Visit note: small maker of survey aircraft, selling through dealers

The customer assembles light airframes and sells through dealers to crews who inspect buried pipelines. They want a hybrid quadcopter, with petrol power on board feeding electric rotors, that flies slowly along a line with survey instruments. They expect to build 100 a year.

**Lift.** Take-off mass is capped at 34 kg, and dry mass should stay under 19 kg. It must carry 16 kg on ten-minute hops, and 7 kg on full tanks for an hour and a half. The on-board supply is to be 50 V and 4.2 kW continuous. If the engine stops on a heavy hop, there must be two minutes of hover left to land.

**Handling.** It travels in a pick-up, so when packed it must fit a crate 800 mm square and 500 mm high inside. One person makes it ready without tools. Open, it takes off from a 2 m square board.

**Payload.** Instruments clamp to two parallel 12 mm rails, 155 mm apart, with 150 mm free beneath them when it stands. They need power from the aircraft, and something on board to record their readings.

**Field use.** Expect 35 °C summers, drizzle, wet grass and landings at twice its weight. A bystander at the aircraft, or the pilot from afar, must be able to stop engine and rotors.

**Dealers.** They change blades and batteries with ordinary hand keys.

**Their shop.** There is no composite lay-up room or autoclave. A few fitters build each aircraft from start to finish.

---

**What has to be lifted, and on how much power**

Rotor size comes first, because the 4.2 kW is fixed. Say 29 kg hovers on the generator alone: 284 N. Four discs of 692 mm have 1.50 m² between them, so the downwash is √(284 / (2 × 1.225 × 1.50)) = 8.8 m/s and the ideal power 2.5 kW. With rotors at 70 % and drives at 85 %, that is 4.2 kW. Discs of 550 mm would want 5.3 kW for the same lift, so they lose. With the rotor axes 990 mm apart, 692 mm discs leave 298 mm between neighbours, and the open aircraft is 990 + 692 = 1,682 mm square.

At 34 kg the hover takes about 5.3 kW, so batteries must add 1.1 kW. Two 22.2 V, 10 Ah packs in series hold 444 Wh. Half of that covers twelve minutes of heavy hop, and the other half gives 2.5 minutes of hover with the engine dead.

A rotor's share at 34 kg is 83 N at about 3,670 rpm, or 3.0 N m. The motor is rated at 3.5 N m. Full thrust, 143 N at 4,800 rpm, takes about 5 N m against a 6.5 N m peak. Four times 143 N is 1.7 times the weight. The motors drive directly, each on two 6901 bearings, with a circlip under the lower one to take the thrust.

**An engine that doesn't shake the survey**

I buy the engine and generator as one set: a liquid-cooled flat twin of 70 cc, with the generator's cup on the crankshaft's tail. At 7,000 rpm, 4.2 kW is 5.7 N m, so no gearing is needed. A single cylinder would be simpler, but one 42 g piston on a 15.5 mm throw makes 0.042 × 0.0155 × 733² = 350 N each turn, more than the aircraft weighs. Opposed pistons cancel this and leave a rocking couple from their 20 mm offset. Six rubber isolators under a 4 mm aluminium plate take that.

The engine stands on top of the body. Tanks hang either side, centred fore and aft, so fore-and-aft balance stays put as fuel burns. The batteries hang between them. The two radiators sit under the front arms, wholly inside the rotor discs, where the downwash blows through them. The muffler's inlets slide over graphite packing on the exhaust stubs, which run too hot for rubber.

**Body and arms**

Two 3 mm plates, 43 mm apart, form an octagon 428 mm across. Four milled blocks between them hold the arms. Without a lay-up room I use stock phenolic laminate, plate and 35 × 2 mm tube, which needs only routing, sawing and drilling. Aluminium arm tubes of the same size would weigh about 0.5 kg more in all.

The price is stiffness. At full thrust the tube carries 143 N × 419 mm = 60 N m where it leaves the block. Over a section modulus of 1,620 mm³ that is 37 MPa, still to be checked against the tube's fatigue strength. As a plain cantilever at 7 GPa its tip would rise up to 18 mm. The rivet holes are on top, the side that thrust compresses.

**Getting 2 m of aircraft into a crate**

Arms that fold down lose at once: the rotor is 377 mm beyond the hinge and the arm only 308 mm above the floor. Detachable arms would mean parting power leads, and coolant hoses on two of them. So each arm swings flat round the body on a vertical pin beside the tube.

At the hinge full thrust makes 143 × 0.377 = 54 N m. Across a 13.8 mm lug that would put at least 3.9 kN on each end of a 5 mm pin. Instead a hand-turned sleeve, running on an M42 × 1.5 thread, draws the two halves face to face, and the load at the thread is at least 54 / 0.042 = 1.3 kN. Eight turns free it. The halves are 7075, turned and milled. Disc springs on the pin give friction to hold a folded arm.

Fixed propellers won't pack: laid along the folded arm, one would reach 168 + 346 = 514 mm from the middle, and the crate allows 400. So each blade pivots on a steel bush and spin opens it. Folded, the aircraft measures about 685 mm over the blades. The generator is the highest point, at 454 mm.

**Making a hundred**

Blades have a twisted shape that must repeat 400 times a year in each hand, so they are injection moulded in PA6-GF30. Tanks are rotationally moulded in HDPE. Everything else I make needs no mould: blocks, pods and clamps milled from 6061, motor parts turned, flat aluminium laser-cut, skids bent from tube, and walls, brackets and hoods sintered in PA12. Pockets get radii that a cutter can follow.

**Leads, hoses and water**

Two 6 mm² power leads and a signal lead run inside each arm, with 70 mm of slack, of which folding draws out 50. Coolant hoses cross the front folds outside. The front left return leaves its fitting by a 45° tail, so that it lies in a wide loop when folded. It then passes only about a millimetre from the leg's collar, so it needs a chafe sleeve, which isn't drawn yet.

The well under the engine drains through the belly, and a sealed bulkhead keeps it from the electrics behind. The radio and the survey logger sit ahead of the well, without a bulkhead, and rely on their own cases. Sealed ones must be specified, or a second bulkhead added.

**Building and mending it**

Blocks, legs and avionics go on the bottom plate first, then walls and deck. Tanks, engine and arms follow, then the power tray and batteries from below, and the propellers last. Batteries slide out rearward once their straps and plugs are undone. Two M5 bolts release a rotor's top plate and with it both blades, which are replaced as a weighed pair. An arm tube is riveted, so changing one means drilling. The four screws that clamp the payload rails also pass through the battery tray. If it hung on them alone, 2.4 kg of batteries could drop on someone's hands when a crew took the rails off, so two M4 screws of its own hold it to a third pair of posts.

**Check against the brief**

- Dry mass under 19 kg: to be weighed. I aim for 16.8 kg, but adding up the pieces gives nearer 18.1 kg before cables, hoses and the stop button's boom. That leaves 0.9 kg for all three; if they come to more, the airframe must be lightened.
- 16 kg for ten minutes within 34 kg: missed until the aircraft is lighter, then to be tested. At 16.8 kg dry, 34 − 16.8 − 16 = 1.2 kg is left for fuel; at 18.1 kg nothing is, and the payload must come down. To keep 16 kg and carry 4.3 × 10 / 90 = 0.5 kg of fuel, the airframe must lose 0.6 kg plus the weight of the cables, the hoses, the coolant and the stop button's boom, and be checked again for strength. It can't be combined with full tanks.
- 7 kg on full tanks: 16.8 + 4.3 + 7 = 28.1 kg, just inside the generator's 29 kg, which air at 35 °C cuts to about 28.4 kg; at 18.1 kg dry it is 29.4 kg, and the batteries must help at first. The hour and a half needs 6.3 kWh from about 52 kWh of petrol, or 12 % overall; to be tested.
- 50 V, 4.2 kW continuous: to be tested. The set is rated for it, but can hold it only if the radiators keep up.
- Two minutes after engine failure: 2.5 by calculation, which drains the packs flat; to be tested. A full-thrust flare draws 12 kW / 44.4 V = 270 A through 200 A slow fuses, so it may last only seconds. The flight controller must cap that current, and larger packs go in if these can't hold the hover to the end.
- Crate: about 685 by 660 mm and 454 mm high, which fits, but to be checked with the stop button's boom folded. That must reach at least 841 − 214 = 627 mm past the body's edge when open.
- 2 m board: met, 1,682 mm, as long as the stop button's boom ends within 1,000 mm of the middle.
- Ready without tools: sleeves and blades need none, but it isn't shown that hand torque keeps the sleeves tight in flight. That must be worked out, and a catch added if it doesn't.
- Rails: met, 12 mm at 155 mm, their undersides 186 mm up and their hangers' screw heads 179 mm. The lowest hose in front of them is at 173 mm.
- Payload power and recording: met, by a 50 V socket fused at 2 A and a logger.
- Landing at twice the weight: the ground pushes at worst 94 mm aside of where a leg leaves its sleeve, and 167 N × 94 mm = 15.7 N m on a modulus of 296 mm³ is 53 MPa, or 106 MPa if one skid takes it all, against a yield of about 240 MPa. The whole aircraft is to be tested.
- 35 °C, drizzle and wet grass: to be tested. Radiator capacity is my least certain figure: the engine's heat must be set against it, and larger cores fitted if they fall short.
- Stopping: met from afar, by a remote kill that cuts ignition, fuel pump and rotor drives. The button on the deck cuts the same, but with the rotors turning a hand can reach it only through the 298 mm gap between two discs, at blade height. For a bystander I count that as missed. The button must move to a folding rear boom that ends beyond the discs, over 1,682 / 2 = 841 mm from the middle, which adds weight. How it folds among the arms, locks open and carries its lead has to be worked out.
- Blades and batteries by hand keys: met, with a 4 mm key for the blades and none for the batteries.
- No lay-up: met, as the laminate is bought as plate and tube. 100 a year: open until the fitters' hours on one aircraft are counted.

The flexible arms may trouble the flight controller's tuning. Before release their natural frequency must be worked out, and a stiffer tube found if it is too low. The nylon blades, whose fatigue life beside the eye needs a spin test, I don't accept yet: a broken one can hit someone. The test must give a safe life for replacement, or the eye must be thickened.

**A stop button among the blades**

The boom, a thicker eye and a lighter airframe aren't in the model that follows. Button, blades, arms and weight all hold up its release.

design.py (build123d, millimetres) builds the pieces and their assembly, and ends with product, the parts list, where each made piece names the folder of its shop programs. Its other words: bodies: what moves as one, the first standing still; joins: how the copies of a body hold; joints: a tree, each at 0 in the pose drawn; stops: copies that meet at the end of a range; loops: pins that close a linkage; cables: drawn only; order: each copy with the way it comes from, and how far; show: about six seconds of the product at work; carries: the load of its use; yearly: how many are made in a year; spec: the ratings, loads, sizes and flows of such a product; drives: what moves each axis; tools: tool points with their payload; balances: it walks, flies, swims or balances. Part 1 of 4:

FILE: design.py
"""Hybrid survey quadcopter: a flat-twin generator on an octagonal body, four folding arms and four folding propellers."""

from math import atan2, cos, degrees, hypot, radians, sin, sqrt, tan

from build123d import *


# Threads: coarse pitch, clearance hole, countersunk head
PITCH = {2: 0.4, 3: 0.5, 4: 0.7, 5: 0.8}
CLEAR = {2: 2.4, 3: 3.4, 4: 4.5, 5: 5.5}
SINK = {3: 6.72, 4: 8.96}
RIVET_HOLE, RIVET_GRIP = 3.3, 5.2
INSERT_D, INSERT_L = 4, 6

# Body
HALF, CORNER, CORNER_R = 214, 65, 25  # half the width, leg of the cut corner, blend
PLATE, BAY = 3, 43  # each plate, and the room between them
BELLY = 282  # underside of the bottom plate
BAY_FLOOR = BELLY + PLATE
DECK_TOP = BAY_FLOOR + BAY + PLATE
CORNER_FACE = (2 * HALF - CORNER) / sqrt(2)
ENGINE_WINDOW, ENGINE_WINDOW_Y, WINDOW_R = (108, 120), -31, 6
DRAIN, DRAIN_Y = (60, 14), -43  # the well under the engine drains ahead of the batteries
BULKHEAD_Y, BULKHEAD_W, BULKHEAD_FOOT, BULKHEAD_HOLE_D = 31, 160, 12, 20  # between the tanks
SIGNAL_WAY, POWER_WAY = (34, 310), (60.5, 313)  # x and z of the bulkhead's grommets
WALL, WALL_FLANGE, WALL_BOSS_D, WALL_BOSS_H = 2, 11, 8, 12
WALL_SCREW_LINE = HALF - 7
WALL_TOP_SCREWS = (-129, -87, -44, 44, 87, 129)
STRAP_Y = 58
WALL_LOW_SCREWS = (-129, -STRAP_Y, STRAP_Y, 129)
POST_D, POST_X, POST_END_Y, POST_SINK = 8, 70, 125, 1  # each post stands in a recess of the bottom plate

# Arms: bearing, hand of the rotor (+1 anticlockwise), angle of the hub, swing of each blade; all four fold anticlockwise round the body
ARMS = {"front right": (315, -1, 42, (2, 2)), "rear right": (45, 1, -17, (-11, 3)),
        "rear left": (135, -1, 30, (-5, 6)), "front left": (225, 1, -7, (-6, 2))}
ARM_Z, REACH = 308, 700
TUBE_D, TUBE_WALL = 35, 2
SEAT_D = TUBE_D + 0.05
BLOCK_R, BLOCK_SIDE, BLOCK_SCREWS, BLOCK_TAP = 226, 56, 46, 13
BLOCK_WEB, BLOCK_WAIST, BLOCK_WINDOW, BLOCK_FILLET = 10, 43, 38, 5.5
DOWEL_D, DOWEL_L, DOWEL_IN, BLOCK_DOWELS = 3, 8, 5.2, ((-23, -13), (23, 13))  # two dowels aim each arm
SOCKET_D, SOCKET_END = 40, 55
KEEL_W, KEEL_FROM, KEEL_DROP, KEEL_SLIT = 14, 37, 27, 3  # clamp lug under the socket
KEEL_SCREW = (46, -23)
SOCKET_RIVET_X = 37

# Fold joint; x runs outward from the pin
FOLD_R, PIN_Y, PIN_D = 323, 27.5, 5
LUG_R, FORK_W, FORK_FLOOR, LUG_W, LUG_PLAY = 5, 25, 20.5, 13.8, 0.2
PIN_L, FOLD_BUSH_D, FOLD_BUSH_L = 30, 7, 7  # the bush slides in the lower cheek, and presses the lug against the upper one
DISC, DISC_CONE, NEST, STACK_H = (10, 5.2, 0.5), 0.25, 4, 4.15  # two nests of four discs, 4.5 high when free, give 1.2 kN and 2.5 N m of friction
BORE_EASE, BORE_EASE_SPAN = 1.5, 60  # a chamfer where the leads lie when the arm is folded
BOSS_FILLET, BOSS_TAP = 5.5, 10  # opposite the fork; the next arm's pod rests on it when folded
BARREL_D, TAIL_D, FOLD_BORE = 44, 38, 33
SLEEVE_FROM, SLEEVE_END = 8, 40
LOCK_THREAD, LOCK_PITCH, LOCK_TRAVEL = 42, 1.5, 13.5
RELIEF_D, THREAD_FROM, TONGUE_END, SPIGOT_D, TUBE_FROM = 40, 11, 20, 40.25, 22
BARREL_END = SLEEVE_FROM - 0.5  # it stands back, so that the sleeve seats by its lip and draws the joint faces together
SLEEVE_THREAD_TO, SLEEVE_LIP, RING_X, RING_GROOVE_D, RING_GROOVE_W = 23, 34, 37.2, 40.4, 2
LOCK_RING = (37.5, 1.5)  # bore and cord
RING_LEAD_L, RING_LEAD_H = 1.5, 0.5  # the tail's lead-in for that ring, under the collar
ROOT_END, ROOT_SHOULDER, ROOT_SEAT_END = BLOCK_R + SOCKET_END - FOLD_R, -9, -7
SLEEVE_D, FLUTES, FLUTE_D, FLUTE_DEPTH, FLUTE_L = 48, 18, 6, 1, 27
COLLAR_D, COLLAR_L, COLLAR_LUG, COLLAR_REACH, COLLAR_SCREW_Y, COLLAR_SCREW_PITCH = 41, 20, 16, 28.5, 24, 10
SLIT, SLIT_L = 1.5, 18
COLLAR_XS = (ROOT_END + COLLAR_L / 2, SLEEVE_END + LOCK_TRAVEL + COLLAR_L / 2)
ARM_END = COLLAR_XS[1] + COLLAR_L / 2
STUB_FROM = BLOCK_R - BLOCK_SIDE / 2
STUB_L = FOLD_R + ROOT_SEAT_END - STUB_FROM

# Pod; x runs outward from the rotor axis, z up from the tube's axis
POD_R, NOSE_X, SHOULDER_X, POD_BACK = 31, 19, -30, -37
POD_TOP, POD_BOTTOM, POD_WALL, POD_ROOF = 12, -10, 2.5, 4
CLAMP_FROM, CLAMP_TO, NECK_X, CLAMP_R, CLAMP_GAP = -98, -43, -45, 20.5, 1
EAR_XS, EAR_Y, EAR_R, EAR_TOP = (-89, -73), 22.5, 4.5, 8
CAP_GROOVES, CAP_GROOVE_D, CAP_GROOVE_DEPTH, CAP_GROOVE_SPAN = (-51, -65, -79), 3, 0.8, 55
CAP_RIVET_X = -72
POD_CABLE_D, PHASE_HOLE_D, PHASE_HOLE_R, PHASE_HOLE_PITCH = 14, 4.5, 28, 16
LAMP_D, LAMP_Z = 5, -2
COVER, COVER_BOSS_R = 1.5, 4.5
COVER_SCREWS = [(x, s * y) for x, y in ((-22, 26), (34, 21)) for s in (-1, 1)]
ESC_SIZE, ESC_X, ESC_SCREWS, ESC_SOCKET = (58, 32, 13), -3, ((-20, 0), (20, 0)), (6, 4)
TUBE_L = REACH + CLAMP_TO - FOLD_R - TUBE_FROM

# Motor
MOTOR_D, MOTOR_TOP = 80, 47
BASE_FLANGE_D, BASE_FLANGE, BASE_STEP_D, PILOT_D, PILOT_H, BASE_SCREW_R = 78, 3, 44, 30, 1.5, 18.5
PILOT_RELIEF = 0.3
STATOR_D, STATOR_BORE, STATOR_Z, STATOR_H, STATOR_TEETH = 72, 32, 18, 20, 36
MAGNET_RING_Z, MAGNET_RING_TOP, MAGNET_RING_BORE = 17, 41, 77
MAGNET_RING_GROOVES = (19, 21)
BEARING_BORE, BEARING_D, BEARING_W, LIP_D, LIP = 12, 24, 6, 21, 1.5  # 6901
BEARING_ZS = (POD_TOP - PILOT_H, STATOR_Z + STATOR_H - BEARING_W)
SHAFT_D, SHAFT_HEAD_D, SHAFT_HEAD_H, SHAFT_END = 12.01, 16, 2.5, 7  # ground to k5 for the inner rings
BEARING_SEAT_D, BELL_BORE = 24.02, 11.98  # the outer rings slide in and are bonded; the bell is reamed
SPACER_L = BEARING_ZS[1] - BEARING_ZS[0] - BEARING_W  # one between the outer rings and one between the inner, so that pressing spares the balls
SHIM_T = 0.3  # chosen from 0.1 to 0.5 for a tenth of end play
CLIP_Z = BEARING_ZS[0] - SHIM_T
CLIP_GROOVE_D, CLIP_GROOVE_W = 11.5, 1.1  # DIN 471 for a 12 mm shaft
BELL_HUB_D, BELL_SPIGOT = 15, 2
BELL_GROOVE = (43.5, 44.5)
VENTS, VENT_W, VENT_FROM = 12, 10, 26  # channels under the bell fan out the air that comes in below the magnet ring

# Hub and blades
PIVOT_X, ROOT_R, ROOT_T, WASHER_T = 30, 13, 6, 0.5
HUB_H, HUB_BULGE, HUB_PILLAR, HUB_FOOT, HUB_NUT_D = 10.5, (24, 32), (30, 16), 6.5, 12
HUB_SCREWS, HUB_SCREW_SINK = [(x, y) for x in (-7, 7) for y in (-11.5, 11.5)], 3.5
HUB_PLATE_T, HUB_BOSS_D, HUB_BOSS_H, HUB_HOLE_X, HUB_HOLE_D = 4, 18, 1.5, 9, 5
BUSH_D, BUSH_BORE, BUSH_SINK = 8, 5.1, 0.8  # each bush stands in a recess of the hub
BLADE_Z = MOTOR_TOP + HUB_H + WASHER_T + ROOT_T / 2
BLADE_RING, BLADE_GROOVE_W, BLADE_GROOVE_DEPTH, BLADE_GAP = (16, 2), 2.5, 1.3, 0.3  # squeezed by a fifth, it sets the blade's friction
BUSH_L = ROOT_T + 2 * WASHER_T + BLADE_GAP  # the bolt is drawn tight on the bush
HUB_PLATE_Z = MOTOR_TOP + HUB_H + BUSH_L
PAD_X, PAD_R, PAD_HOLE_D = 22, 5, 4
ROOT_GROOVES, ROOT_GROOVE_W, ROOT_GROOVE_DEPTH, PAD_CORE = (7.2, 10.8), 1.2, 1.2, 1.7
PAD_GROOVES, PAD_GROOVE_PITCH, PAD_GROOVE_R = [(13, 19), (12.5, 19), (11, 15.5)], 3.3, 0.5  # under the pad: from and to, the middle one first
BLADE_EDGE = 0.9
# station from the pivot; y and z of the leading edge; y and z of the trailing edge; thickness; camber
BLADE_ROWS = [(6, 10, 0, -10, 0, 4, 0), (13, 12.5, 0.3, -12.5, -0.3, 4, 0), (21, 14.5, 1.5, -16, -2, 4, 0.3),
              (35, 16.5, 5, -25, -7, 4.2, 1.2), (50, 19, 7.5, -33, -10.5, 4.3, 2), (66, 22, 8.5, -36, -11, 4.3, 2.5),
              (90, 23.5, 8.5, -35, -9, 4.2, 2.6), (130, 22.5, 8, -31, -5.5, 4, 2.4), (180, 19.5, 7, -25, -2.5, 3.5, 2),
              (240, 16, 5.5, -17.5, -0.5, 2.8, 1.4), (280, 14, 4.3, -13.5, 0.2, 2.3, 1), (300, 12.5, 3.8, -12, 0.7, 2, 0.8),
              (309, 10, 4.5, -11.5, 2.2, 1.8, 0.6), (316, 3, 8, -11, 7, 1.5, 0.3)]

# Landing gear
LEG_D, LEG_WALL, LEG_LEAN, LEG_FLARE, LEG_BEND_R, LEG_STRAIGHT = 18, 1.5, 21, 43, 40, 126
LEG_XY = BLOCK_R / sqrt(2)
LEG_TOP = (-3, -7)  # x and z of the leg's end, in its bracket
LEG_DROP = (BELLY + LEG_TOP[1] - LEG_D / 2) / cos(radians(LEG_LEAN))
LEG_SLEEVE_D, LEG_SLEEVE_L, LEG_COLLAR_D, LEG_COLLAR_L = 22, 74, 29, 28
BRACKET_T, BRACKET_BOSS, BRACKET_DEPTH, LEG_BOLT_AT = 4, (35, 29), 17, 9

# Fuel tanks
TANK_X, TANK_SIZE, TANK_BOTTOM, TANK_R, TANK_WALL = 140, (116, 230, 124), 204, 16, 2.5
TANK_PAD, TANK_PAD_GAP = (56, 16, 3), 2  # foam between tank and straps takes up the moulding's scatter
TANK_WINDOW = (120, 236)
NECK_Y, NECK_D, NECK_PITCH, NECK_H, NECK_HOLE_D = -75, 50, 4, 28, 44
PICKUP_AT, PICKUP_D = (30, 24), 10  # x and z on the tank's front
PICKUP_R, PICKUP_DROOP, CLUNK_D = 400, 16.5, 9  # its tube curves down to the middle of the tank's floor
LEVEL_AT, LEVEL_HOLES = (30, 44), ((-72, -124), (72, -124))  # the level switch on the tank's front, and its lead's way through the belly
STRAP_W, STRAP_T, STRAP_BEND_R, STRAP_END = 16, 1, 1.5, 6
NECK_NUT_H, CAP_D, CAP_H, CAP_DEPTH = 5, 59, 21, 18  # the cap seats on the neck's rim, clear of the nut

# Engine; its own origin lies on the crankshaft
ENGINE_Z, CYLINDER_Y = 400, 10
BORE, THROW, ROD_L = 38, 15.5, 52
CASE_R, CASE_PAD, HEAD_X, PLUG_END = 32, 30, 72, 128
ENGINE_FEET = [(x, y) for x in (-24, 24) for y in (-20, 20)]
GENERATOR_D, GENERATOR_Y, GENERATOR_W, GENERATOR_TEETH = 108, 39, 26, 24
MOUNT_Z, MOUNT_T, MOUNT_SLOT, MOUNT_ARM_R = 358, 4, 36, 10
ISOLATORS = [(s * POST_X, y) for y in (-STRAP_Y, 8) for s in (-1, 1)]
ISOLATORS += [(-53, 46), (53, 46)]  # beside the generator, behind the engine's centre of mass
THROTTLE_Z, SERVO_X, SERVO_Y, HORN_L, THROTTLE_SWING, LINK_X, LINK_T = 348, 5, -80, 12, 75, 20, 1.5
SERVO_EARS, SERVO_BRACKET_SCREWS = (-19.2, 8.6), (-22, 11.5)
MUFFLER_Y, MUFFLER_Z, MUFFLER_D, MUFFLER_L, MUFFLER_WALL, MUFFLER_END = -90, 403, 54, 144, 1.5, 4
PIPE_D, PIPE_WALL, PIPE_IN = 20, 1, 21.5  # the pipes end this far from the muffler's axis
OUTLET_X, OUTLET_L, OUTLET_COLLAR = 26, 38.5, (26, 6, 3.5)
INLET_X, INLET_L, INLET_D, INLET_BORE = 38, 24.5, 23, 20
BAFFLE_HOLE_D, BAFFLE_PITCH = 6, 12
BAND_X, BAND_W, STAY_Z, STAY_L, PORT_Y = 55, 9, 435, 22, -42
STAY_TAP, BAND_TAB_T = 8, 2  # the stays keep the muffler from sliding off its stubs
EXHAUST_STUB_D, EXHAUST_STUB_L, EXHAUST_CORD = 19.8, 16, 2  # each inlet slides over two rings of graphite packing on a stub
EXHAUST_GROOVES, EXHAUST_GROOVE_D, EXHAUST_GROOVE_W = (7, 12), 16.6, 2.6  # squeezed by 15 %

# On the deck
RESERVOIR_AT, RESERVOIR_D, RESERVOIR_H, RESERVOIR_BORE, RESERVOIR_FLOOR = (-101, -191), 28, 76, 24, 4
PORT_THREAD, PORT_PITCH, PORT_HOLE_D = 10, 1, 10.5
UNION_HEAD, UNION_OUT, UNION_BORE, GASKET_T, GASKET_GAP = (20, 3), 10, 6, 1.5, 1.2
IGNITION_AT, IGNITION_TURN, IGNITION_SIZE, IGNITION_WALL, IGNITION_LIFT = (-68, -154), 40, (48, 24, 74), 2, 12
IGNITION_EARS = [(x, y) for x in (-15, 15) for y in (-20, 20)]
STEADY_H, STEADY_EAR, STEADY_SCREW_Y = 5, (4, 8), 21
LEAD_HOLE_D = 8
MAST_AT, MAST_H, MAST_D, MAST_BORE, MAST_TOP_D, FOOT_SCREW_X = (84, -158), 76, 11, 6, 16, 11
CLIP_AT = (-86, 150)
STOP_PANEL, STOP_NUT_H = 2, 4  # the panel that the button's nut is drawn for
STOP_AT, STOP_D, STOP_COLLAR, STOP_HEAD, STOP_RISE, STOP_DEEP, STOP_TRAVEL = (112, 186), 16, (20, 5), (30, 14), 27, 28, 4  # behind the engine
RECTIFIER_AT, RECTIFIER_SIZE = (0, 108), (104, 60, 36)  # in the open air behind the generator
RECTIFIER_SCREWS = [(x, y) for x in (-44, 44) for y in (-22, 22)]
FEED_HOLE_D, RECTIFIER_LEAD_AT = 12, (0, 152)

# Radiators, under the front arms
RADIATOR_R, RADIATOR_SIZE, SADDLE_PITCH = 483, (126, 92, 22), 86
SADDLE_T, SADDLE_SCREW_Y, SADDLE_LEG, SADDLE_DROP, SADDLE_CAP_H, SADDLE_TAP = 8, 21.5, 7, 21, 20, 9
SPACER_H, STRIP_SIZE, STRIP_SCREW_Y = 12, (16, 88), 38
RADIATOR_TOP = -SADDLE_DROP - SPACER_H - PLATE
RADIATOR_PORT = (-60, 28, 12)
HOSE_D, HOSE_HOLE_D, HOSE_HOLE_AT = 12, 16, (-8, -191)
WATER_X, WATER_YS, WATER_Z, WATER_WINDOW, WATER_WINDOW_Y = 46, (-24, -12), -32, (18, 46), -102
ANTENNAS, ANTENNA_TILT = (((45, -191), -102), ((61, -191), -24)), 50

# Under the body and inside it
TRAY_Y, TRAY_SIZE, TRAY_POST_L, TRAY_NOTCH = 46, (150, 188), 58, (112, 18)
RAIL_POSTS = [(x, y) for x in (-68, 68) for y in (-40, 88)]
TRAY_SCREWS = [(-68, 42), (68, 42)]  # they hold the tray when the rails come off
TRAY_POSTS = RAIL_POSTS + TRAY_SCREWS  # each hangs from both plates, through a post
TRAY_TOP = BELLY - TRAY_POST_L
# with their straps undone, the batteries slide out rearward between the posts
BATTERY_Y, BATTERY_SIZE, BATTERY_LEAD_Z, BATTERY_STRAP_YS, WEBBING = 56, (62, 168, 52), 10, (16, 112), (20, 1.2)
RAIL_D, RAIL_PITCH, RAIL_L, RAIL_Y = 12, 155, 180, 25
HANGER_D, HANGER_T, HANGER_H = 18, 10, 29
RAIL_OFFSET = RAIL_PITCH / 2 - TRAY_POSTS[-1][0]
PAYLOAD_SOCKET_AT, PAYLOAD_SOCKET_D = (-110, -152), 16
BOARD_AT, BOARD_SIZE, BOARD_CORNER, BOARD_T, BOARD_LIFT = (0, 162), (140, 72), 3, 1.6, 12
BOARD_HOLES = [(s * x, y) for x, y in ((42, -31), (65, 31)) for s in (-1, 1)]
# bought boxes: place, size, tapped holes in the seating face
UNITS = {"Flight controller": ((0, 76), (94, 44, 26), ((-36, 0), (36, 0))),
         "Telemetry radio": ((58, -152), (56, 36, 18), ((-20, 0), (20, 0))),
         "Survey logger": ((-72, -152), (46, 32, 18), ((-15, 0), (15, 0))),
         "Coolant pump": ((-8, -178), (56, 40, 34), ((-20, 0), (20, 0))),
         "Fuel pump": ((-8, -81), (24, 52, 26), ((0, -18), (0, 18)))}
PRIMER_AT, PRIMER_HOLES, PRIMER_TAILS = (-8, -128), ((-15, 0), (15, 0)), (20, 38)
# the power tray carries the board and the battery sockets, and drops out of the belly as one; right half of each outline
POWER_TRAY_HALF = [(76, 96), (76, 119), (112, 119), (112, 203.5)]
HATCH_HALF, HATCH_R = [(68, 108), (73, 122), (73, 146), (100, 146), (100, 200)], 5
HATCH_SCREWS, HATCH_NUT_D = [(s * x, y) for x, y in ((30, 102), (106, 130), (106, 192)) for s in (-1, 1)], 4.2
POWER_TRAY_Z = BELLY - PLATE
SOCKETS, SOCKET_HOLES, SOCKET_BODY, SOCKET_FLANGE = ((-87, 174), (87, 174)), ((0, -21), (0, 21)), (16, 34), (17, 50, 5)  # QS10
POLE_PITCH, SOCKET_TOP, PLUG_L = 18, 16, 20
FEED_PAD_X, BATTERY_PAD_X, HEAVY_PAD_Y, HEAVY_HOLE_D = 10, 36, 3, 6  # on the board: 16 mm2 leads are soldered in plated holes

LOW = (Align.CENTER, Align.CENTER, Align.MIN)
HIGH = (Align.CENTER, Align.CENTER, Align.MAX)


def turned(x, y, angle):
    """The point (x, y) turned about the origin."""
    c, s = cos(radians(angle)), sin(radians(angle))
    return x * c - y * s, x * s + y * c


def shifted(at, points, angle=0):
    return [(at[0] + u, at[1] + v) for u, v in (turned(x, y, angle) for x, y in points)]


SIDES = (0, 90, 180, 270)
BLOCK_HOLES = [(x, y) for x in (-BLOCK_SCREWS / 2, BLOCK_SCREWS / 2) for y in (-BLOCK_SCREWS / 2, BLOCK_SCREWS / 2)]
BLOCK_SPOTS = [turned(BLOCK_R + x, y, arm[0]) for arm in ARMS.values() for x, y in BLOCK_HOLES]
DOWEL_SPOTS = [turned(BLOCK_R + x, y, arm[0]) for arm in ARMS.values() for x, y in BLOCK_DOWELS]
WALL_TOP_SPOTS = [turned(WALL_SCREW_LINE, y, side) for side in SIDES for y in WALL_TOP_SCREWS]
WALL_LOW_SPOTS = [turned(WALL_SCREW_LINE, y, side) for side in SIDES for y in WALL_LOW_SCREWS]
POST_SPOTS = [(s * x, y) for x, y in ((POST_X, STRAP_Y), (TANK_X, POST_END_Y), (TANK_X, -POST_END_Y)) for s in (-1, 1)]
POST_FEET = POST_SPOTS + ISOLATORS + TRAY_POSTS
FOOT_HOLES = ((-FOOT_SCREW_X, 0), (FOOT_SCREW_X, 0))
FOOT_SPOTS = shifted(MAST_AT, FOOT_HOLES) + shifted(CLIP_AT, FOOT_HOLES)
IGNITION_SPOTS = shifted(IGNITION_AT, IGNITION_EARS, IGNITION_TURN)
SOCKET_SPOTS = [p for at in SOCKETS for p in shifted(at, SOCKET_HOLES)]
RECTIFIER_SPOTS = shifted(RECTIFIER_AT, RECTIFIER_SCREWS)
FEED_SPOTS = shifted(BOARD_AT, [(-FEED_PAD_X, HEAVY_PAD_Y), (FEED_PAD_X, HEAVY_PAD_Y)])
BULKHEAD_WAYS = [(s * x, z) for x, z in (SIGNAL_WAY, POWER_WAY) for s in (-1, 1)]
UNIT_SPOTS = [p for at, _, holes in UNITS.values() for p in shifted(at, holes)]
BASE_SCREWS = [turned(BASE_SCREW_R, 0, side + 45) for side in SIDES]
PHASE_HOLES = [turned(-PHASE_HOLE_R, 0, k * PHASE_HOLE_PITCH) for k in (-1, 0, 1)]


def section(profile, plane=Plane.XZ):
    """A half section through the given corners, to revolve."""
    with BuildSketch(plane) as sketch:
        with BuildLine():
            Polyline(*profile, close=True)
        make_face()
    return sketch.sketch


def hull(a, b, ra, rb):
    """Two circles and the tangents between them."""
    way = degrees(atan2(b[1] - a[1], b[0] - a[0]))
    lean = degrees(atan2(sqrt(hypot(b[0] - a[0], b[1] - a[1]) ** 2 - (ra - rb) ** 2), ra - rb))
    rim = lambda centre, r, angle: shifted(centre, [(r, 0)], way + angle)[0]
    with BuildSketch(mode=Mode.PRIVATE) as sketch:
        with BuildLine():
            ThreePointArc(rim(a, ra, lean), rim(a, ra, 180), rim(a, ra, -lean))
            Line(rim(a, ra, -lean), rim(b, rb, -lean))
            ThreePointArc(rim(b, rb, -lean), rim(b, rb, 0), rim(b, rb, lean))
            Line(rim(b, rb, lean), rim(a, ra, lean))
        make_face()
    return sketch.sketch


def corners(sketch, spots, within=1.5):
    """The sketch's vertices near the given spots."""
    return [v for v in sketch.vertices() if any(hypot(v.X - x, v.Y - y) < within for x, y in spots)]


# ---------------------------------------------------------------- body


def octagon(inset=0):
    with BuildSketch(mode=Mode.PRIVATE) as outline:
        Rectangle(2 * (HALF - inset), 2 * (HALF - inset))
        chamfer(outline.vertices(), CORNER - inset * (2 - sqrt(2)))
        fillet(outline.vertices(), CORNER_R - inset)
    return outline.sketch


def make_deck():
    with BuildPart() as deck:
        with BuildSketch():
            add(octagon())
            with Locations((0, ENGINE_WINDOW_Y)):
                RectangleRounded(*ENGINE_WINDOW, WINDOW_R, mode=Mode.SUBTRACT)
            for d, spots in ((NECK_D + 2, [(-TANK_X, NECK_Y), (TANK_X, NECK_Y)]), (PORT_HOLE_D, [RESERVOIR_AT]),
                             (MAST_BORE, [MAST_AT]), (LEAD_HOLE_D, [IGNITION_AT, RECTIFIER_LEAD_AT]), (FEED_HOLE_D, FEED_SPOTS), (STOP_D + 0.2, [STOP_AT]),
                             (CLEAR[4], ISOLATORS), (CLEAR[3], FOOT_SPOTS + IGNITION_SPOTS + RECTIFIER_SPOTS)):
                with Locations(*spots):
                    Circle(d / 2, mode=Mode.SUBTRACT)
        extrude(amount=PLATE)
        for size, spots in ((4, BLOCK_SPOTS + POST_SPOTS + TRAY_POSTS), (3, WALL_TOP_SPOTS)):
            with Locations(*[(x, y, PLATE) for x, y in spots]):
                CounterSinkHole(CLEAR[size] / 2, SINK[size] / 2, PLATE, 90)
    return deck.part


def symmetric(half, radius):
    """An outline from the corners of its right half, rounded."""
    with BuildSketch(mode=Mode.PRIVATE) as outline:
        Polygon(*half, *[(-x, y) for x, y in half[::-1]], align=None)
        fillet(outline.vertices(), radius)
    return outline.sketch


def make_bottom_plate():
    with BuildPart() as plate:
        with BuildSketch():
            add(octagon())
            add(symmetric(HATCH_HALF, HATCH_R), mode=Mode.SUBTRACT)
            with Locations((0, DRAIN_Y)):
                SlotOverall(*DRAIN, mode=Mode.SUBTRACT)
            with Locations((-TANK_X, 0), (TANK_X, 0)):
                RectangleRounded(*TANK_WINDOW, TANK_R + 1, mode=Mode.SUBTRACT)
            with Locations((-WATER_X, WATER_WINDOW_Y), (WATER_X, WATER_WINDOW_Y)):
                RectangleRounded(*WATER_WINDOW, WINDOW_R, mode=Mode.SUBTRACT)
            for d, spots in ((CLEAR[4], BLOCK_SPOTS + POST_FEET), (DOWEL_D + 0.1, DOWEL_SPOTS),
                             (CLEAR[3], WALL_LOW_SPOTS + UNIT_SPOTS + shifted(PRIMER_AT, PRIMER_HOLES)),
                             (6.5, [PRIMER_AT] + [at for at, _ in ANTENNAS]),  # SMA bulkhead jacks
                             (PORT_HOLE_D, [RESERVOIR_AT]), (HOSE_HOLE_D, [HOSE_HOLE_AT]), (HATCH_NUT_D, HATCH_SCREWS),
                             (LEAD_HOLE_D, LEVEL_HOLES), (PAYLOAD_SOCKET_D + 0.2, [PAYLOAD_SOCKET_AT])):
                with Locations(*spots):
                    Circle(d / 2, mode=Mode.SUBTRACT)
        extrude(amount=PLATE)
        with Locations(*[(x, y, PLATE) for x, y in POST_FEET]):
            Hole(POST_D / 2 + 0.1, POST_SINK)
    return plate.part


def make_power_tray():
    with BuildPart() as tray:
        with BuildSketch():
            add(symmetric(POWER_TRAY_HALF, HATCH_R))
            with Locations(*SOCKETS):
                RectangleRounded(*[size + 1 for size in SOCKET_BODY], 2.5, mode=Mode.SUBTRACT)
            with Locations(*SOCKET_SPOTS):
                Circle(CLEAR[3] / 2, mode=Mode.SUBTRACT)
        extrude(amount=PLATE)
        with Locations(*[Location((x, y, 0), (180, 0, 0)) for x, y in HATCH_SCREWS + shifted(BOARD_AT, BOARD_HOLES)]):
            CounterSinkHole(CLEAR[3] / 2, SINK[3] / 2, PLATE, 90)
    return tray.part


def make_side_wall():
    """A quarter of the rim, from arm to arm: a channel with a boss under each screw."""
    quarter = [(0, 0), (2 * HALF, 0.4 - 2 * HALF), (2 * HALF, 2 * HALF - 0.4)]
    straight = 2 * WALL_TOP_SCREWS[-1]
    with BuildPart() as wall:
        with BuildSketch():
            add(octagon())
            add(octagon(WALL), mode=Mode.SUBTRACT)
            Polygon(*quarter, align=None, mode=Mode.INTERSECT)
        extrude(amount=BAY)
        with Locations(*[(HALF - 1 - WALL_FLANGE / 2, 0, z) for z in (WALL / 2, BAY - WALL / 2)]):
            Box(WALL_FLANGE, straight, WALL)
        for spots, z, align in ((WALL_TOP_SCREWS, BAY, HIGH), (WALL_LOW_SCREWS, 0, LOW)):
            with Locations(*[(WALL_SCREW_LINE + 1, y, z) for y in spots]):
                Box(WALL_BOSS_D + 2, WALL_BOSS_D, WALL_BOSS_H, align=align)
            with Locations(*[(WALL_SCREW_LINE, y, z) for y in spots]):
                Cylinder(INSERT_D / 2, WALL_BOSS_H, align=align, mode=Mode.SUBTRACT)
        for angle in (-45, 45):
            with BuildSketch(Plane((0, 0, ARM_Z - BAY_FLOOR), (*turned(0, 1, angle), 0), (*turned(1, 0, angle), 0))):
                Circle(SOCKET_D / 2 + 0.5)
                Rectangle(KEEL_W + 4, 2 * BAY)
            extrude(amount=CORNER_FACE + 1, mode=Mode.SUBTRACT)
    return wall.part


def make_post():
    with BuildPart() as post:
        Cylinder(POST_D / 2, BAY + POST_SINK, align=LOW)
        Hole(CLEAR[4] / 2)
    return post.part


def make_bulkhead():
    """It parts the wet well under the engine from the electrics behind; its feet go over two posts, and its edges and grommets are sealed."""
    with BuildPart() as bulkhead:
        with Locations((0, BULKHEAD_Y + PLATE / 2)):
            Box(BULKHEAD_W, PLATE, BAY - 0.3, align=LOW)
        with BuildSketch():
            for x, y in ISOLATORS[-2:]:
                with Locations((x, y)):
                    Circle(POST_D / 2 + 2)
                    Rectangle(PLATE, y - BULKHEAD_Y, align=(Align.CENTER, Align.MAX))
                    Circle(POST_D / 2 + 0.3, mode=Mode.SUBTRACT)
        extrude(amount=BULKHEAD_FOOT)
        with Locations(*[(x, BULKHEAD_Y, z - BAY_FLOOR) for x, z in BULKHEAD_WAYS]):
            Cylinder(BULKHEAD_HOLE_D / 2, 2 * PLATE, rotation=(90, 0, 0), mode=Mode.SUBTRACT)
    return bulkhead.part


def make_root_block():
    """Two bulkheads between the plates, and the socket that comes out through the wall."""
    low, high = BAY_FLOOR - ARM_Z, BAY_FLOOR + BAY - ARM_Z
    gap = BLOCK_SIDE - 2 * BLOCK_WEB
    with BuildPart() as block:
        with BuildSketch(Plane.XY.offset(low)):
            Rectangle(BLOCK_SIDE, BLOCK_SIDE)
            RectangleRounded(gap, BLOCK_WINDOW, BLOCK_FILLET, mode=Mode.SUBTRACT)
            with Locations((0, -BLOCK_WAIST), (0, BLOCK_WAIST)):
                RectangleRounded(gap, BLOCK_WAIST, BLOCK_FILLET, mode=Mode.SUBTRACT)
        extrude(amount=high - low)
        with BuildSketch(Plane.YZ.offset(BLOCK_SIDE / 2)) as socket:
            Circle(SOCKET_D / 2)
            Rectangle(KEEL_W, KEEL_DROP, align=(Align.CENTER, Align.MAX))
            root = -sqrt(SOCKET_D**2 - KEEL_W**2) / 2
            fillet(corners(socket, [(-KEEL_W / 2, root), (KEEL_W / 2, root)]), 3.2)
        extrude(amount=SOCKET_END - BLOCK_SIDE / 2)
        with Locations((BLOCK_SIDE / 2, 0, low)):  # clears the bottom plate
            Box(KEEL_FROM - BLOCK_SIDE / 2, 2 * KEEL_W, KEEL_DROP, align=(Align.MIN, Align.CENTER, Align.MAX), mode=Mode.SUBTRACT)
        Cylinder(SEAT_D / 2, 2 * SOCKET_END, rotation=(0, 90, 0), mode=Mode.SUBTRACT)
        with BuildSketch():
            SlotCenterPoint((SOCKET_END, 0), (BLOCK_SIDE / 2 + KEEL_SLIT, 0), KEEL_SLIT)
        extrude(amount=-KEEL_DROP, mode=Mode.SUBTRACT)
        for z, align in ((low, LOW), (high, HIGH)):
            with Locations(*[(x, y, z) for x, y in BLOCK_HOLES]):
                Cylinder(4 / 2, BLOCK_TAP, align=align, mode=Mode.SUBTRACT)
        with Locations(*[(x, y, low) for x, y in BLOCK_DOWELS]):
            Cylinder(DOWEL_D / 2, DOWEL_IN + 2, align=LOW, mode=Mode.SUBTRACT)
        with Locations((SOCKET_RIVET_X, 0, 0)):
            Cylinder(RIVET_HOLE / 2, SOCKET_D, align=LOW, mode=Mode.SUBTRACT)
        for d, turn in ((CLEAR[3], 90), (3, -90)):
            with Locations((KEEL_SCREW[0], 0, KEEL_SCREW[1])):
                Cylinder(d / 2, KEEL_W, rotation=(turn, 0, 0), align=LOW, mode=Mode.SUBTRACT)
    return block.part


# ---------------------------------------------------------------- arms


def tube(length, rivets):
    with BuildPart() as piece:
        with BuildSketch(Plane.YZ):
            Circle(TUBE_D / 2)
            Circle(TUBE_D / 2 - TUBE_WALL, mode=Mode.SUBTRACT)
        extrude(amount=length)
        with Locations(*[(x, 0, 0) for x in rivets]):
            Cylinder(RIVET_HOLE / 2, TUBE_D, align=LOW, mode=Mode.SUBTRACT)
    return piece.part


STUB_RIVETS = (BLOCK_R + SOCKET_RIVET_X - STUB_FROM, FOLD_R + COLLAR_XS[0] - STUB_FROM)
TUBE_RIVETS = (COLLAR_XS[1] - TUBE_FROM, TUBE_L + CAP_RIVET_X - CLAMP_TO)


def make_stub_tube():
    return tube(STUB_L, STUB_RIVETS)


def make_arm_tube():
    return tube(TUBE_L, TUBE_RIVETS)


def fold_half(profile, keep, lugs, lug_back, collar_x, end):
    """A turned barrel, cut to a half shell on the side `keep`, with hinge lugs and a slit tail."""
    with BuildPart() as half:
        revolve(section(profile, Plane.YX), Axis.X)
        with Locations((0, keep * 0.05, 0)):
            Box(TONGUE_END, BARREL_D, 2 * BARREL_D, mode=Mode.SUBTRACT, align=(Align.MIN, Align.MAX if keep > 0 else Align.MIN, Align.CENTER))
        for z0, z1 in lugs:
            with BuildSketch(Plane.XY.offset(z0)):
                with Locations((0, PIN_Y)):
                    Circle(LUG_R)
                with Locations((lug_back / 2, (PIN_Y + LUG_R + SEAT_D / 2) / 2)):
                    Rectangle(abs(lug_back), PIN_Y + LUG_R - SEAT_D / 2)
            extrude(amount=z1 - z0)
        with Locations((0, PIN_Y, 0)):
            Hole(PIN_D / 2)
        path, tip = FOLD_BORE / 2 - BORE_EASE, 2 * BORE_EASE
        with BuildSketch(Plane.XY.rotated((-BORE_EASE_SPAN, 0, 0))):
            Polygon((0, path), (keep * tip, path), (0, path + tip), align=None)
        revolve(axis=Axis.X, revolution_arc=2 * BORE_EASE_SPAN, mode=Mode.SUBTRACT)
        with Locations(*[(0, *turned(path, 0, s * BORE_EASE_SPAN)) for s in (-1, 1)]):
            Cone(tip + 0.01, 0, tip + 0.01, rotation=(0, keep * 90, 0), align=LOW, mode=Mode.SUBTRACT)
        with Locations((collar_x, 0, 0)):
            Hole(RIVET_HOLE / 2)
        with Locations((end, 0, 0)):
            Box(2 * SLIT_L, BARREL_D, SLIT, mode=Mode.SUBTRACT)
    return half.part


FOLD_ROOT_SECTION = [(SEAT_D / 2 + 0.4, ROOT_END), (TAIL_D / 2, ROOT_END), (TAIL_D / 2, ROOT_SHOULDER), (BARREL_D / 2, ROOT_SHOULDER),
                     (BARREL_D / 2, BARREL_END), (RELIEF_D / 2, BARREL_END), (RELIEF_D / 2, THREAD_FROM), (LOCK_THREAD / 2, THREAD_FROM),
                     (LOCK_THREAD / 2, TONGUE_END - 1), (LOCK_THREAD / 2 - 1, TONGUE_END), (FOLD_BORE / 2, TONGUE_END), (FOLD_BORE / 2, ROOT_SEAT_END),
                     (SEAT_D / 2, ROOT_SEAT_END), (SEAT_D / 2, ROOT_END + 0.4)]


def make_fold_root():
    """The fixed half of the fold: a fork, a boss opposite, and a threaded tongue by which the sleeve draws it shut."""
    cheek, foot = LUG_W / 2, sqrt(BARREL_D**2 - FORK_W**2) / 2
    with BuildPart() as boss:
        with BuildSketch(Plane.YZ.offset(ROOT_SHOULDER)) as outline:
            Circle(BARREL_D / 2)
            Rectangle(PIN_Y + LUG_R, FORK_W, align=(Align.MAX, Align.CENTER))
            fillet(corners(outline, [(-foot, -FORK_W / 2), (-foot, FORK_W / 2)]), BOSS_FILLET)
            Circle(BARREL_D / 2 - 1, mode=Mode.SUBTRACT)
            with Locations((-1, 0)):
                Rectangle(BARREL_D, 2 * BARREL_D, align=(Align.MIN, Align.CENTER), mode=Mode.SUBTRACT)
        extrude(amount=LUG_R - ROOT_SHOULDER)
        fillet(boss.edges().filter_by(Axis.Z).group_by(Axis.Y)[0].sort_by(Axis.X)[-1], LUG_R)
        with Locations((0, -PIN_Y, FORK_W / 2)):
            Hole(3 / 2, BOSS_TAP)
    with BuildPart() as root:
        add(fold_half(FOLD_ROOT_SECTION, -1, [(-FORK_W / 2, -cheek - LUG_PLAY), (cheek, FORK_W / 2)], ROOT_SHOULDER, COLLAR_XS[0], ROOT_END))
        add(boss.part)
        with Locations((ROOT_SHOULDER, FORK_FLOOR, cheek)):
            Box(-ROOT_SHOULDER, LUG_R, LUG_W + LUG_PLAY, align=(Align.MIN, Align.MIN, Align.MAX), mode=Mode.SUBTRACT)
        with Locations((0, PIN_Y, 0)):
            Cylinder(FOLD_BUSH_D / 2 + 0.015, FORK_W, align=HIGH, mode=Mode.SUBTRACT)
    return root.part


FOLD_ARM_SECTION = [(FOLD_BORE / 2, 0), (BARREL_D / 2, 0), (BARREL_D / 2, BARREL_END), (SPIGOT_D / 2, BARREL_END), (SPIGOT_D / 2, SLEEVE_LIP),
                    (TAIL_D / 2, SLEEVE_LIP), (TAIL_D / 2, ARM_END - RING_LEAD_L), (TAIL_D / 2 - RING_LEAD_H, ARM_END),
                    (SEAT_D / 2 + 0.4, ARM_END), (SEAT_D / 2, ARM_END - 0.4), (SEAT_D / 2, TUBE_FROM), (FOLD_BORE / 2, TUBE_FROM)]


def make_fold_arm():
    """The swinging half: one lug, and a plain spigot that guides the sleeve and takes its lip."""
    return fold_half(FOLD_ARM_SECTION, 1, [(-LUG_W / 2, LUG_W / 2)], BARREL_END, COLLAR_XS[1], ARM_END)


RING_GROOVE = (RING_X - RING_GROOVE_W / 2, RING_X + RING_GROOVE_W / 2)
LOCK_CORE, LIP_BORE = LOCK_THREAD - 1.082 * LOCK_PITCH, TAIL_D + 0.2
SLEEVE_SECTION = [(LOCK_THREAD / 2, SLEEVE_FROM), (SLEEVE_D / 2 - 0.5, SLEEVE_FROM), (SLEEVE_D / 2, SLEEVE_FROM + 0.5), (SLEEVE_D / 2, SLEEVE_END - 1),
                  (SLEEVE_D / 2 - 1, SLEEVE_END), (LIP_BORE / 2, SLEEVE_END), (LIP_BORE / 2, RING_GROOVE[1]), (RING_GROOVE_D / 2, RING_GROOVE[1]),
                  (RING_GROOVE_D / 2, RING_GROOVE[0]), (LIP_BORE / 2, RING_GROOVE[0]), (LIP_BORE / 2, SLEEVE_LIP), (LOCK_CORE / 2, SLEEVE_LIP),
                  (LOCK_CORE / 2, SLEEVE_THREAD_TO), (LOCK_THREAD / 2, SLEEVE_THREAD_TO)]
FLUTE_R = SLEEVE_D / 2 - FLUTE_DEPTH + FLUTE_D / 2


def make_lock_sleeve():
    """A union nut: it rides on the arm, and screws on to the root's tongue."""
    with BuildPart() as sleeve:
        revolve(section(SLEEVE_SECTION, Plane.YX), Axis.X)
        with BuildSketch(Plane.YZ.offset(SLEEVE_END)):
            with PolarLocations(FLUTE_R, FLUTES):
                Circle(FLUTE_D / 2)
        extrude(amount=-FLUTE_L, mode=Mode.SUBTRACT)
    return sleeve.part


def make_tube_collar():
    with BuildPart() as collar:
        with BuildSketch(Plane.YZ) as outline:
            Circle(COLLAR_D / 2)
            Rectangle(COLLAR_REACH, COLLAR_LUG, align=(Align.MIN, Align.CENTER))
            root = sqrt(COLLAR_D**2 - COLLAR_LUG**2) / 2
            fillet(corners(outline, [(root, -COLLAR_LUG / 2), (root, COLLAR_LUG / 2)]), 3.2)
            Circle(TAIL_D / 2 + 0.025, mode=Mode.SUBTRACT)
            Rectangle(COLLAR_D, SLIT, align=(Align.MIN, Align.CENTER), mode=Mode.SUBTRACT)
        extrude(amount=COLLAR_L / 2, both=True)
        Cylinder(RIVET_HOLE / 2, COLLAR_D, align=LOW, mode=Mode.SUBTRACT)
        with Locations(*[(s * COLLAR_SCREW_PITCH / 2, COLLAR_SCREW_Y, 0) for s in (-1, 1)]):
            Cylinder(3 / 2, COLLAR_LUG, align=LOW, mode=Mode.SUBTRACT)
            Cylinder(CLEAR[3] / 2, COLLAR_LUG, align=HIGH, mode=Mode.SUBTRACT)
    return collar.part


# ---------------------------------------------------------------- pods and rotors

EARS = [(x, s * EAR_Y) for x in EAR_XS for s in (-1, 1)]


def pod_outline():
    """The pod from above: a round nose, straight flanks, and shoulders that close in on the clamp."""
    with BuildSketch(mode=Mode.PRIVATE) as outline:
        Polygon((NECK_X, -CLAMP_R), (SHOULDER_X, -POD_R), (NOSE_X, -POD_R), (NOSE_X, POD_R), (SHOULDER_X, POD_R), (NECK_X, CLAMP_R), align=None)
        fillet(corners(outline, [(SHOULDER_X, -POD_R), (SHOULDER_X, POD_R)]), 10)
        with Locations((NOSE_X, 0)):
            Circle(POD_R)
    return outline.sketch


def clamp_outline(to):
    """The tube clamp from above, with its four screw ears."""
    with BuildSketch(mode=Mode.PRIVATE) as outline:
        with Locations((CLAMP_FROM, 0)):
            Rectangle(to - CLAMP_FROM, 2 * CLAMP_R, align=(Align.MIN, Align.CENTER))
        with Locations(*EARS):
            Circle(EAR_R)
        fillet(corners(outline, [(x + u * EAR_R, s * CLAMP_R) for x in EAR_XS for u in (-1, 1) for s in (-1, 1)]), 2.2)
    return outline.sketch


def make_pod_housing():
    inner = POD_R - POD_WALL
    with BuildPart() as pod:
        with BuildSketch(Plane.XY.offset(POD_BOTTOM)) as plan:
            add(pod_outline())
            add(clamp_outline(0))
            fillet(corners(plan, [(NECK_X, -CLAMP_R), (NECK_X, CLAMP_R)]), 10)
        extrude(amount=POD_TOP - POD_BOTTOM)
        with BuildSketch(Plane.YZ.offset(CLAMP_FROM)):
            Circle(CLAMP_R)
            with Locations((0, POD_BOTTOM)):
                Rectangle(2 * CLAMP_R, 2 * CLAMP_R, align=(Align.CENTER, Align.MAX), mode=Mode.INTERSECT)
        extrude(amount=NECK_X - CLAMP_FROM + 4)
        with Locations((CLAMP_TO, 0, -CLAMP_GAP / 2)):
            Box(2 * POD_R, 2 * POD_R, POD_R, align=(Align.MAX, Align.CENTER, Align.MIN), mode=Mode.SUBTRACT)
        with BuildSketch(Plane.XY.offset(POD_BOTTOM)) as room:  # for the speed controller
            with Locations((POD_BACK, 0)):
                Rectangle(NOSE_X - POD_BACK, 2 * inner, align=(Align.MIN, Align.CENTER))
            with Locations((NOSE_X, 0)):
                Circle(inner)
            rear_x, rear_y = COVER_SCREWS[1]
            with Locations((POD_BACK, -inner), (POD_BACK, inner)):
                RectangleRounded(2 * (rear_x + COVER_BOSS_R - POD_BACK), 2 * (inner - rear_y + COVER_BOSS_R), 2, mode=Mode.SUBTRACT)
            with Locations(*COVER_SCREWS[2:]):
                Circle(COVER_BOSS_R, mode=Mode.SUBTRACT)
            fillet([v for v in room.vertices() if v.X < POD_BACK + 0.1 or abs(hypot(max(v.X - NOSE_X, 0), v.Y) - inner) < 0.1 and abs(v.X - NOSE_X) > 1], 4.3)
        extrude(amount=POD_TOP - POD_ROOF - POD_BOTTOM, mode=Mode.SUBTRACT)
        with BuildSketch(Plane.YZ.offset(CLAMP_FROM)):
            Circle(TUBE_D / 2)
        extrude(amount=CLAMP_TO - CLAMP_FROM, mode=Mode.SUBTRACT)
        with Locations((CLAMP_TO, 0, 0)):
            Cylinder(POD_CABLE_D / 2, POD_CABLE_D, rotation=(0, 90, 0), align=LOW, mode=Mode.SUBTRACT)
        with Locations((NOSE_X + POD_R, 0, LAMP_Z)):
            Cylinder(LAMP_D / 2, 4 * POD_WALL, rotation=(0, 90, 0), mode=Mode.SUBTRACT)
        with Locations((0, 0, POD_TOP)):
            CounterBoreHole(LIP_D / 2, PILOT_D / 2 + 0.05, PILOT_H + PILOT_RELIEF)
        with Locations(*PHASE_HOLES):
            Hole(PHASE_HOLE_D / 2)
        with Locations(*BASE_SCREWS):
            Hole(CLEAR[3] / 2)
        with Locations(*EARS):
            Hole(3 / 2)
        with Locations(*[(x, y, POD_BOTTOM) for x, y in COVER_SCREWS]):
            Cylinder(3 / 2, 9, align=LOW, mode=Mode.SUBTRACT)
    return pod.part


def make_pod_cap():
    with BuildPart() as cap:
        with BuildSketch(Plane.YZ.offset(CLAMP_FROM)) as arch:
            Circle(CLAMP_R)
            Rectangle(2 * (EAR_Y + EAR_R), 2 * EAR_TOP)
            Circle(TUBE_D / 2, mode=Mode.SUBTRACT)
            with Locations((0, CLAMP_GAP / 2)):
                Rectangle(4 * CLAMP_R, 2 * CLAMP_R, align=(Align.CENTER, Align.MAX), mode=Mode.SUBTRACT)
        extrude(amount=CLAMP_TO - CLAMP_FROM)
        with BuildSketch():
            add(clamp_outline(CLAMP_TO))
        extrude(amount=2 * CLAMP_R, mode=Mode.INTERSECT)
        with Locations(*EARS):
            Hole(CLEAR[3] / 2)
        with Locations((CAP_RIVET_X, 0)):
            Hole(RIVET_HOLE / 2)
        path = CLAMP_R - CAP_GROOVE_DEPTH + CAP_GROOVE_D / 2
        for x in CAP_GROOVES:
            with BuildSketch(Plane.XZ.rotated((-CAP_GROOVE_SPAN, 0, 0))):
                with Locations((x, path)):
                    Circle(CAP_GROOVE_D / 2)
            revolve(axis=Axis.X, revolution_arc=2 * CAP_GROOVE_SPAN, mode=Mode.SUBTRACT)
            with Locations(*[(x, *turned(0, path, s * CAP_GROOVE_SPAN)) for s in (-1, 1)]):
                Sphere(CAP_GROOVE_D / 2 + 0.01, mode=Mode.SUBTRACT)
    return cap.part


def make_pod_cover():
    with BuildPart() as cover:
        with BuildSketch():
            add(pod_outline())
            with Locations((NECK_X + 4.5, 0)):
                Rectangle(POD_R, 2 * POD_R, align=(Align.MAX, Align.CENTER), mode=Mode.SUBTRACT)
            with Locations(*COVER_SCREWS, *shifted((ESC_X, 0), ESC_SCREWS)):
                Circle(CLEAR[3] / 2, mode=Mode.SUBTRACT)
        extrude(amount=COVER)
    return cover.part

def motor_base_section():
    low, top = BEARING_ZS[0], BEARING_ZS[1] + BEARING_W
    neck = STATOR_BORE / 2 - 0.025
    return [(BEARING_D / 2 + 0.4, low), (PILOT_D / 2 - 0.4, low), (PILOT_D / 2, low + 0.4), (PILOT_D / 2, POD_TOP), (BASE_FLANGE_D / 2, POD_TOP),
            (BASE_FLANGE_D / 2, POD_TOP + BASE_FLANGE), (BASE_STEP_D / 2, POD_TOP + BASE_FLANGE), (BASE_STEP_D / 2, STATOR_Z), (neck, STATOR_Z),
            (neck, top + LIP - 0.8), (neck - 0.8, top + LIP), (LIP_D / 2, top + LIP), (LIP_D / 2, top), (BEARING_SEAT_D / 2, top), (BEARING_SEAT_D / 2, low + 0.4)]


def make_motor_base():
    with BuildPart() as base:
        revolve(section(motor_base_section()), Axis.Z)
        with Locations(*BASE_SCREWS):
            Hole(3 / 2)
        with Locations(*PHASE_HOLES):
            Hole(PHASE_HOLE_D / 2)
    return base.part


def make_bearing_spacer():
    with BuildPart() as spacer:
        Cylinder(BEARING_D / 2 - 0.1, SPACER_L, align=LOW)
        Hole(LIP_D / 2)
    return spacer.part


def inner_spacer_section():
    bore, land, collar, middle = BEARING_BORE / 2 + 0.15, BELL_HUB_D / 2, LIP_D / 2 - 0.2, SPACER_L / 2
    return [(bore + 0.4, 0), (land, 0), (land, middle - 1), (collar, middle - 1), (collar, middle + 1), (land, middle + 1), (land, SPACER_L),
            (bore + 0.4, SPACER_L), (bore, SPACER_L - 0.4), (bore, 0.4)]


def make_inner_spacer():
    """Its collar keeps it in line until the shaft is in."""
    with BuildPart() as spacer:
        revolve(section(inner_spacer_section()), Axis.Z)
    return spacer.part


def motor_bell_section():
    rim, spigot, web = MOTOR_D / 2, MAGNET_RING_BORE / 2 - 0.025, MAGNET_RING_TOP
    seat, lip, (low, high) = BEARING_ZS[1] + BEARING_W, MAGNET_RING_TOP - BELL_SPIGOT, BELL_GROOVE
    return [(BELL_BORE / 2, seat), (BELL_HUB_D / 2, seat), (BELL_HUB_D / 2, web), (spigot - 2, web), (spigot - 2, lip), (spigot, lip), (spigot, web), (rim, web),
            (rim, low), (rim - 0.7, low), (rim - 0.7, high), (rim, high), (rim, MOTOR_TOP - 1), (rim - 1, MOTOR_TOP),
            (BELL_BORE / 2 + 0.4, MOTOR_TOP), (BELL_BORE / 2, MOTOR_TOP - 0.4)]


def make_motor_bell():
    with BuildPart() as bell:
        revolve(section(motor_bell_section()), Axis.Z)
        with BuildSketch(Plane.XY.offset(BELL_GROOVE[0])):
            with PolarLocations((VENT_FROM + MOTOR_D / 2) / 2, VENTS):
                SlotCenterToCenter(MOTOR_D / 2 - VENT_FROM, VENT_W)
        extrude(amount=-MOTOR_TOP, mode=Mode.SUBTRACT)
        with Locations(*HUB_SCREWS):
            Hole(3 / 2)
    return bell.part


def motor_shaft_section():
    r, head, groove = SHAFT_D / 2, SHAFT_HEAD_D / 2, CLIP_Z
    return [(0, SHAFT_END), (r - 0.5, SHAFT_END), (r, SHAFT_END + 0.5), (r, groove - CLIP_GROOVE_W), (CLIP_GROOVE_D / 2, groove - CLIP_GROOVE_W),
            (CLIP_GROOVE_D / 2, groove), (r, groove), (r, MOTOR_TOP), (head, MOTOR_TOP), (head, MOTOR_TOP + SHAFT_HEAD_H - 0.5),
            (head - 0.5, MOTOR_TOP + SHAFT_HEAD_H), (0, MOTOR_TOP + SHAFT_HEAD_H)]


def make_motor_shaft():
    with BuildPart() as shaft:
        revolve(section(motor_shaft_section()), Axis.Z)
    return shaft.part


PIVOTS = ((PIVOT_X, 0), (-PIVOT_X, 0))


def make_hub():
    with BuildPart() as hub:
        with BuildSketch(Plane.XY.offset(HUB_FOOT)) as outline:
            SlotCenterToCenter(2 * PIVOT_X, 2 * ROOT_R)
            x, y = HUB_BULGE[0] / 2, HUB_BULGE[1] / 2
            Polygon((x + y, 0), (x, y), (-x, y), (-x - y, 0), (-x, -y), (x, -y), align=None)
            fillet([v for v in outline.vertices() if abs(v.X) < PIVOT_X - 1], 4.5)
        extrude(amount=HUB_H - HUB_FOOT)
        with BuildSketch():
            RectangleRounded(*[size - 1 for size in HUB_BULGE], 4)
        extrude(amount=HUB_FOOT)
        with Locations(*[(x, y, HUB_FOOT) for x, y in PIVOTS]):
            Cylinder(HUB_NUT_D / 2, HUB_FOOT - 2, align=HIGH)
        with BuildSketch(Plane.XY.offset(HUB_H)):
            RectangleRounded(*HUB_PILLAR, 4)
        extrude(amount=BUSH_L - 0.2)
        Cylinder(SHAFT_HEAD_D / 2 + 0.05, SHAFT_HEAD_H + 0.5, align=LOW, mode=Mode.SUBTRACT)  # pilot
        with Locations(*[(x, y, HUB_H) for x, y in HUB_SCREWS]):
            CounterBoreHole(CLEAR[3] / 2, 3, HUB_SCREW_SINK)
        with Locations(*[(x, y, HUB_H) for x, y in PIVOTS]):
            CounterBoreHole(5 / 2, BUSH_D / 2 + 0.05, BUSH_SINK)
        with Locations((-HUB_HOLE_X, 0, HUB_H - 2), (HUB_HOLE_X, 0, HUB_H - 2)):
            Cylinder(HUB_HOLE_D / 2, 2 * HUB_H, align=LOW, mode=Mode.SUBTRACT)
    return hub.part


def make_hub_plate():
    with BuildPart() as plate:
        with BuildSketch():
            SlotCenterToCenter(2 * PIVOT_X, 2 * ROOT_R)
            with Locations(*[(x, 1.4 * y) for x, y in HUB_SCREWS]):  # room for a key on the hub screws
                Circle(6.5, mode=Mode.SUBTRACT)
            with Locations((-HUB_HOLE_X, 0), (HUB_HOLE_X, 0)):
                Circle(HUB_HOLE_D / 2, mode=Mode.SUBTRACT)
        extrude(amount=HUB_PLATE_T)
        with Locations(*PIVOTS):
            Cylinder(HUB_BOSS_D / 2, HUB_PLATE_T + HUB_BOSS_H, align=LOW)
            Hole(CLEAR[5] / 2)
        with BuildSketch():
            with Locations(*PIVOTS):
                Circle((sum(BLADE_RING) + BLADE_GROOVE_W) / 2)
                Circle((sum(BLADE_RING) - BLADE_GROOVE_W) / 2, mode=Mode.SUBTRACT)
        extrude(amount=BLADE_GROOVE_DEPTH, mode=Mode.SUBTRACT)
    return plate.part


def make_blade_bush():
    with BuildPart() as bush:
        Cylinder(BUSH_D / 2, BUSH_L + BUSH_SINK, align=LOW)
        Hole(BUSH_BORE / 2)
    return bush.part


def blade_line(row, hand, side):
    """Points from the leading to the trailing edge, on the upper face (1), the camber line (0) or the lower face (-1)."""
    x, y0, z0, y1, z1, thick, camber = row
    swell = lambda f: 2.6 * sqrt(f) * (1 - f)
    return [Vector(x, hand * (y0 + (y1 - y0) * f), z0 + (z1 - z0) * f + 4 * camber * f * (1 - f) + side * (BLADE_EDGE + (thick - BLADE_EDGE) * swell(f)) / 2)
            for f in (0, 0.06, 0.18, 0.35, 0.55, 0.78, 1)]


def blade(hand):
    """The eye carries 2 kN at full speed. Round-bottomed grooves that run with the stress core it from both faces, and the pad from below."""
    outlines = []
    for row in BLADE_ROWS:
        upper, lower = blade_line(row, hand, 1), blade_line(row, hand, -1)
        outlines.append(Face(Wire([Edge.make_spline(upper), Edge.make_line(upper[-1], lower[-1]), Edge.make_spline(lower[::-1]), Edge.make_line(lower[0], upper[0])])))
    with BuildPart() as piece:
        loft(outlines)
        with BuildSketch():
            add(hull((0, 0), (PAD_X, 0), ROOT_R, PAD_R))
        extrude(amount=ROOT_T / 2, both=True)
        with BuildSketch(Plane.XZ):
            with Locations(*[(r, s * ROOT_T / 2) for r in ROOT_GROOVES for s in (-1, 1)]):
                SlotOverall(2 * ROOT_GROOVE_DEPTH, ROOT_GROOVE_W, rotation=90)
        revolve(axis=Axis.Z, mode=Mode.SUBTRACT)
        for k in range(1 - len(PAD_GROOVES), len(PAD_GROOVES)):
            start, end = PAD_GROOVES[abs(k)]
            with BuildPart(mode=Mode.SUBTRACT) as groove:
                with BuildSketch(Plane.XZ.offset(k * PAD_GROOVE_PITCH)):
                    with Locations(((start + end) / 2, -ROOT_T / 2)):
                        SlotOverall(end - start, 2 * PAD_CORE)
                extrude(amount=ROOT_GROOVE_W / 2, both=True)
                fillet(groove.edges().filter_by(Plane.XZ), PAD_GROOVE_R)
        Hole(BUSH_D / 2 + 0.1)
        with Locations((PAD_X, 0)):
            Hole(PAD_HOLE_D / 2)
    return piece.part


def make_anticlockwise_blade():
    return blade(1)


def make_clockwise_blade():
    return blade(-1)


# ---------------------------------------------------------------- landing gear

LEG_WAY = (sin(radians(LEG_LEAN)), 0, -cos(radians(LEG_LEAN)))
LEG_PLANE = Plane((LEG_TOP[0], 0, LEG_TOP[1]), (0, 1, 0), LEG_WAY)  # z runs down the leg, x along the skid


def make_leg_bracket():
    with BuildPart() as bracket:
        with BuildSketch():
            RectangleRounded(BLOCK_SIDE, BLOCK_SIDE, 5, rotation=45)
            with Locations(*shifted((0, 0), BLOCK_HOLES, 45)):
                Circle(CLEAR[4] / 2, mode=Mode.SUBTRACT)
        extrude(amount=-BRACKET_T)
        with BuildSketch():
            RectangleRounded(*BRACKET_BOSS, 8)
        extrude(amount=-2 * BRACKET_DEPTH)
        split(bisect_by=LEG_PLANE.offset(BRACKET_DEPTH), keep=Keep.BOTTOM)
        with Locations(LEG_PLANE):
            Cylinder(LEG_SLEEVE_D / 2 + 0.05, BRACKET_DEPTH, align=LOW, mode=Mode.SUBTRACT)
        with Locations(LEG_PLANE.offset(LEG_BOLT_AT)):
            Cylinder(CLEAR[4] / 2, BRACKET_BOSS[1], rotation=(0, 90, 0), mode=Mode.SUBTRACT)
    return bracket.part


def leg_sleeve_section():
    bore, stem, collar, step = LEG_D / 2 + 0.15, LEG_SLEEVE_D / 2, LEG_COLLAR_D / 2, LEG_SLEEVE_L - LEG_COLLAR_L
    return [(bore, 0), (stem - 0.6, 0), (stem, 0.6), (stem, step), (collar - 1, step), (collar, step + 1),
            (collar, LEG_SLEEVE_L - 2), (collar - 2, LEG_SLEEVE_L), (bore + 0.6, LEG_SLEEVE_L), (bore, LEG_SLEEVE_L - 0.6)]
